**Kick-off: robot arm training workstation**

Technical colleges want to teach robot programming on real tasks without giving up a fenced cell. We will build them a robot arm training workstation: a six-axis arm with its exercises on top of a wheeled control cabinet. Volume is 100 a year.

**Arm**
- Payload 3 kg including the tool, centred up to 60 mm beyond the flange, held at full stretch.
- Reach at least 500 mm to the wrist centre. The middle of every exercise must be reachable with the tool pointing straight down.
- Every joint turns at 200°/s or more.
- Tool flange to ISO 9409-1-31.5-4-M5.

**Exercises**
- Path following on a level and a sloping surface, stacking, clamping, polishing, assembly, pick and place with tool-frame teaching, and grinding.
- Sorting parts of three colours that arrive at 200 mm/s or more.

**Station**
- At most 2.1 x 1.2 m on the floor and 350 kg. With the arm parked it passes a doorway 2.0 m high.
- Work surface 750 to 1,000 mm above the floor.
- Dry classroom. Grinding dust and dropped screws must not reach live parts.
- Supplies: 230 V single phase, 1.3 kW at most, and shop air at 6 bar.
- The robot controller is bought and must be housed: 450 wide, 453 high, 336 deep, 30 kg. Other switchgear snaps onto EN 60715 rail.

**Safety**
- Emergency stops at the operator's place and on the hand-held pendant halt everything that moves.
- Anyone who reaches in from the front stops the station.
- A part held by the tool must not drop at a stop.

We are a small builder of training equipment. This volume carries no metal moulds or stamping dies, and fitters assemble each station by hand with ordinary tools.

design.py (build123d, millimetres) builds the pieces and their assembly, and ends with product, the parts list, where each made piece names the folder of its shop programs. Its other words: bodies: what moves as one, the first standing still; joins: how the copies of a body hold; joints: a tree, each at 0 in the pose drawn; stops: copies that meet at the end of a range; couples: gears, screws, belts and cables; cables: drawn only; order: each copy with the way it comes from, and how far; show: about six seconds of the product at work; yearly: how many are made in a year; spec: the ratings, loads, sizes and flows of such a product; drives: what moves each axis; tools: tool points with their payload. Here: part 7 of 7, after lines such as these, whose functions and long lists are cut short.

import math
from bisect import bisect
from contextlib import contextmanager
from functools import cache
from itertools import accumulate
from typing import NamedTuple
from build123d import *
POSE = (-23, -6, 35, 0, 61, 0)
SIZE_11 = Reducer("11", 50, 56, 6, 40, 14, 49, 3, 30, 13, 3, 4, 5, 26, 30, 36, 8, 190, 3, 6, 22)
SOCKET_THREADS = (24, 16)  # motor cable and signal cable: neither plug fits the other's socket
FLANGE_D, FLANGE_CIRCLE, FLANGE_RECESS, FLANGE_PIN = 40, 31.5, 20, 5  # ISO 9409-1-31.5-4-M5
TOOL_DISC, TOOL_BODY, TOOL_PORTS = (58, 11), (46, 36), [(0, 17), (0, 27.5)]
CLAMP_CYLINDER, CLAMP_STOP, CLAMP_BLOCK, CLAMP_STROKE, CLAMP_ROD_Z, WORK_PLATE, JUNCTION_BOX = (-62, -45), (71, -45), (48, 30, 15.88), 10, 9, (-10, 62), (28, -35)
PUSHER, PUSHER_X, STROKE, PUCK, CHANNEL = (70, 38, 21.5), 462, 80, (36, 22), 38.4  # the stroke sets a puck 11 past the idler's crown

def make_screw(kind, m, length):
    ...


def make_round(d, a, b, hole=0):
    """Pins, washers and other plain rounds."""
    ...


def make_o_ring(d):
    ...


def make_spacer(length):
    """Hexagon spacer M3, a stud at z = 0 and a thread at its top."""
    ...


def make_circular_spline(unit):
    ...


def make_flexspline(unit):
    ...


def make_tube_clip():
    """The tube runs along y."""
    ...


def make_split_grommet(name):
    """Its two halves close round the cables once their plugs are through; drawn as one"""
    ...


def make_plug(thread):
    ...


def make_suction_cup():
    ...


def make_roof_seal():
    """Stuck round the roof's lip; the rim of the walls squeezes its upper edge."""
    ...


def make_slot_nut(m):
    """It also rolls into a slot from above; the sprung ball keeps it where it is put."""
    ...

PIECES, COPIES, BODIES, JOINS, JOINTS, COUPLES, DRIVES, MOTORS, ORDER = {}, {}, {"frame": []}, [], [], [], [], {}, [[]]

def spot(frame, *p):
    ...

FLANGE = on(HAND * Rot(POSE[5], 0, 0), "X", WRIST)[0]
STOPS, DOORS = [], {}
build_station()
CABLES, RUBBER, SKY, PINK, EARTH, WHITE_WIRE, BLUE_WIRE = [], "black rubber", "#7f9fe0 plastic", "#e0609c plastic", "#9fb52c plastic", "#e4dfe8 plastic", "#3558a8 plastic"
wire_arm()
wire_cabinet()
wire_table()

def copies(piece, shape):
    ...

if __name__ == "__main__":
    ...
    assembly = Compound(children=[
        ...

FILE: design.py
        *copies("O-ring 36", make_o_ring(36)),  # O-ring 36
        *copies("Circular spline size 11", make_circular_spline(SIZE_11)),  # Circular spline size 11
        *copies("Flexspline size 11", make_flexspline(SIZE_11)),  # Flexspline size 11
        *copies("Spacer 18", make_spacer(18)),  # Spacer 18
        *copies("Spacer 22", make_spacer(22)),  # Spacer 22
        *copies("Tube clip", make_tube_clip()),  # Tube clip
        *copies("Dowel 5x10", make_round(5, 0, 10)),  # Dowel 5x10
        *copies("Suction cup", make_suction_cup()),  # Suction cup
        *copies("Washer M10", make_round(20, 0, 2, 10.5)),  # Washer M10
        *copies("Plug", make_plug(SOCKET_THREADS[0])),  # Plug
        *copies("Signal plug", make_plug(SOCKET_THREADS[1])),  # Signal plug
        *copies("Slot nut M5", make_slot_nut(5)),  # Slot nut M5
        *copies("Slot nut M6", make_slot_nut(6)),  # Slot nut M6
        *copies("Split grommet", make_split_grommet("Split grommet")),  # Split grommet
        *copies("Drive grommet", make_split_grommet("Drive grommet")),  # Drive grommet
        *copies("Sensor grommet", make_split_grommet("Sensor grommet")),  # Sensor grommet
        *copies("Valve grommet", make_split_grommet("Valve grommet")),  # Valve grommet
        *copies("Monitor grommet", make_split_grommet("Monitor grommet")),  # Monitor grommet
        *copies("Roof seal", make_roof_seal()),  # Roof seal
        *copies("Button screw M3x6", make_screw("Button", 3, 6)),  # Button screw M3x6
        *copies("Button screw M3x8", make_screw("Button", 3, 8)),  # Button screw M3x8
        *copies("Button screw M3x12", make_screw("Button", 3, 12)),  # Button screw M3x12
        *copies("Button screw M4x6", make_screw("Button", 4, 6)),  # Button screw M4x6
        *copies("Button screw M4x8", make_screw("Button", 4, 8)),  # Button screw M4x8
        *copies("Button screw M4x12", make_screw("Button", 4, 12)),  # Button screw M4x12
        *copies("Button screw M4x16", make_screw("Button", 4, 16)),  # Button screw M4x16
        *copies("Button screw M4x20", make_screw("Button", 4, 20)),  # Button screw M4x20
        *copies("Button screw M5x8", make_screw("Button", 5, 8)),  # Button screw M5x8
        *copies("Button screw M5x10", make_screw("Button", 5, 10)),  # Button screw M5x10
        *copies("Button screw M5x16", make_screw("Button", 5, 16)),  # Button screw M5x16
        *copies("Button screw M5x20", make_screw("Button", 5, 20)),  # Button screw M5x20
        *copies("Button screw M6x16", make_screw("Button", 6, 16)),  # Button screw M6x16
        *copies("Cap screw M3x6", make_screw("Cap", 3, 6)),  # Cap screw M3x6
        *copies("Cap screw M3x8", make_screw("Cap", 3, 8)),  # Cap screw M3x8
        *copies("Cap screw M3x10", make_screw("Cap", 3, 10)),  # Cap screw M3x10
        *copies("Cap screw M3x12", make_screw("Cap", 3, 12)),  # Cap screw M3x12
        *copies("Cap screw M3x16", make_screw("Cap", 3, 16)),  # Cap screw M3x16
        *copies("Cap screw M3x20", make_screw("Cap", 3, 20)),  # Cap screw M3x20
        *copies("Cap screw M3x25", make_screw("Cap", 3, 25)),  # Cap screw M3x25
        *copies("Cap screw M3x30", make_screw("Cap", 3, 30)),  # Cap screw M3x30
        *copies("Cap screw M4x6", make_screw("Cap", 4, 6)),  # Cap screw M4x6
        *copies("Cap screw M4x10", make_screw("Cap", 4, 10)),  # Cap screw M4x10
        *copies("Cap screw M4x14", make_screw("Cap", 4, 14)),  # Cap screw M4x14
        *copies("Cap screw M4x18", make_screw("Cap", 4, 18)),  # Cap screw M4x18
        *copies("Cap screw M4x20", make_screw("Cap", 4, 20)),  # Cap screw M4x20
        *copies("Cap screw M4x22", make_screw("Cap", 4, 22)),  # Cap screw M4x22
        *copies("Cap screw M4x25", make_screw("Cap", 4, 25)),  # Cap screw M4x25
        *copies("Cap screw M4x45", make_screw("Cap", 4, 45)),  # Cap screw M4x45
        *copies("Cap screw M5x12", make_screw("Cap", 5, 12)),  # Cap screw M5x12
        *copies("Cap screw M5x16", make_screw("Cap", 5, 16)),  # Cap screw M5x16
        *copies("Cap screw M5x20", make_screw("Cap", 5, 20)),  # Cap screw M5x20
        *copies("Cap screw M5x25", make_screw("Cap", 5, 25)),  # Cap screw M5x25
        *copies("Cap screw M5x30", make_screw("Cap", 5, 30)),  # Cap screw M5x30
        *copies("Cap screw M6x12", make_screw("Cap", 6, 12)),  # Cap screw M6x12
        *copies("Cap screw M6x16", make_screw("Cap", 6, 16)),  # Cap screw M6x16
        *copies("Cap screw M6x22", make_screw("Cap", 6, 22)),  # Cap screw M6x22
        *copies("Cap screw M6x25", make_screw("Cap", 6, 25)),  # Cap screw M6x25
        *copies("Cap screw M6x50", make_screw("Cap", 6, 50)),  # Cap screw M6x50
        *copies("Cap screw M8x12", make_screw("Cap", 8, 12)),  # Cap screw M8x12
        *copies("Cap screw M8x25", make_screw("Cap", 8, 25)),  # Cap screw M8x25
        *copies("Cap screw M10x30", make_screw("Cap", 10, 30)),  # Cap screw M10x30
        *copies("Countersunk screw M5x12", make_screw("Countersunk", 5, 12)),  # Countersunk screw M5x12
        *copies("Countersunk screw M5x16", make_screw("Countersunk", 5, 16)),  # Countersunk screw M5x16
        *copies("Countersunk screw M5x20", make_screw("Countersunk", 5, 20)),  # Countersunk screw M5x20
        *copies("Countersunk screw M5x35", make_screw("Countersunk", 5, 35)),  # Countersunk screw M5x35
        *copies("Set screw M2x3", make_screw("Set", 2, 3)),  # Set screw M2x3
        *copies("Set screw M3x8", make_screw("Set", 3, 8)),  # Set screw M3x8
        *copies("Set screw M3x20", make_screw("Set", 3, 20)),  # Set screw M3x20
    ])


def taught(*angles):
    return {f"axis {k + 1}": angle - POSE[k] for k, angle in enumerate(angles)}


SHOW = [{"move": {**taught(39, 43, -7, 0, 53, 39), "pusher": STROKE, "conveyor": 630}, "seconds": 1.2},
        {"move": {**taught(39, 55, -5, 0, 40, 39), "pusher": 0, "conveyor": 1350}, "seconds": 0.9},
        {"move": {**taught(39, 30, 0, 0, 60, 39), "conveyor": 1480}, "seconds": 0.5},
        {"move": {**taught(65.5, 13, 36, 0, 41, 220), "ejector 2": STROKE}, "seconds": 0.8},
        {"move": {**taught(65.5, 28.5, 38.5, 0, 23, 220), "ejector 2": 0}, "seconds": 0.4},
        {"move": taught(65.5, 13, 36, 0, 41, 220), "seconds": 0.3},
        {"move": {**taught(50, 5, 10, 60, 60, 0), "conveyor": 1980}, "seconds": 0.8},
        {"move": {**taught(15, 45, -12, 23, 70, -200), "ejector 1": STROKE}, "seconds": 0.8},
        {"move": {**taught(-60, 10, 0, -60, 70, -200), "ejector 1": 0, "clamp": CLAMP_STROKE, "grinder": 3600}, "seconds": 0.8},
        {"move": {**taught(*POSE), "clamp": 0, "grinder": 7200}, "seconds": 0.8}]

product = {
    "name": "Robot training workstation", "yearly": 100, "pieces": PIECES, "bodies": BODIES, "joins": JOINS, "joints": JOINTS, "couples": COUPLES, "stops": STOPS, "drives": DRIVES,
    "tools": [{"on": "Tool flange-1", "at": FLANGE.position, "payload_kg": 3}], "cables": CABLES, "order": ORDER[0], "show": SHOW,
    # The arm weighs 25 kg and its controller 30; the 240 kg of bench and modules are an estimate.
    "spec": {"grams": 295000, "volts": 230, "watts": 1300, "mates": [["Tool flange-1", f"PCD {FLANGE_CIRCLE}"]],
             "flows": [{"of": "air", "bar": 0.8, "in": spot(FLANGE, 0, 0, TOOL_BODY[1] + 5), "out": spot(FLANGE, TOOL_BODY[0] / 2 + 6, *TOOL_PORTS[1]), "bore": 2}]}}
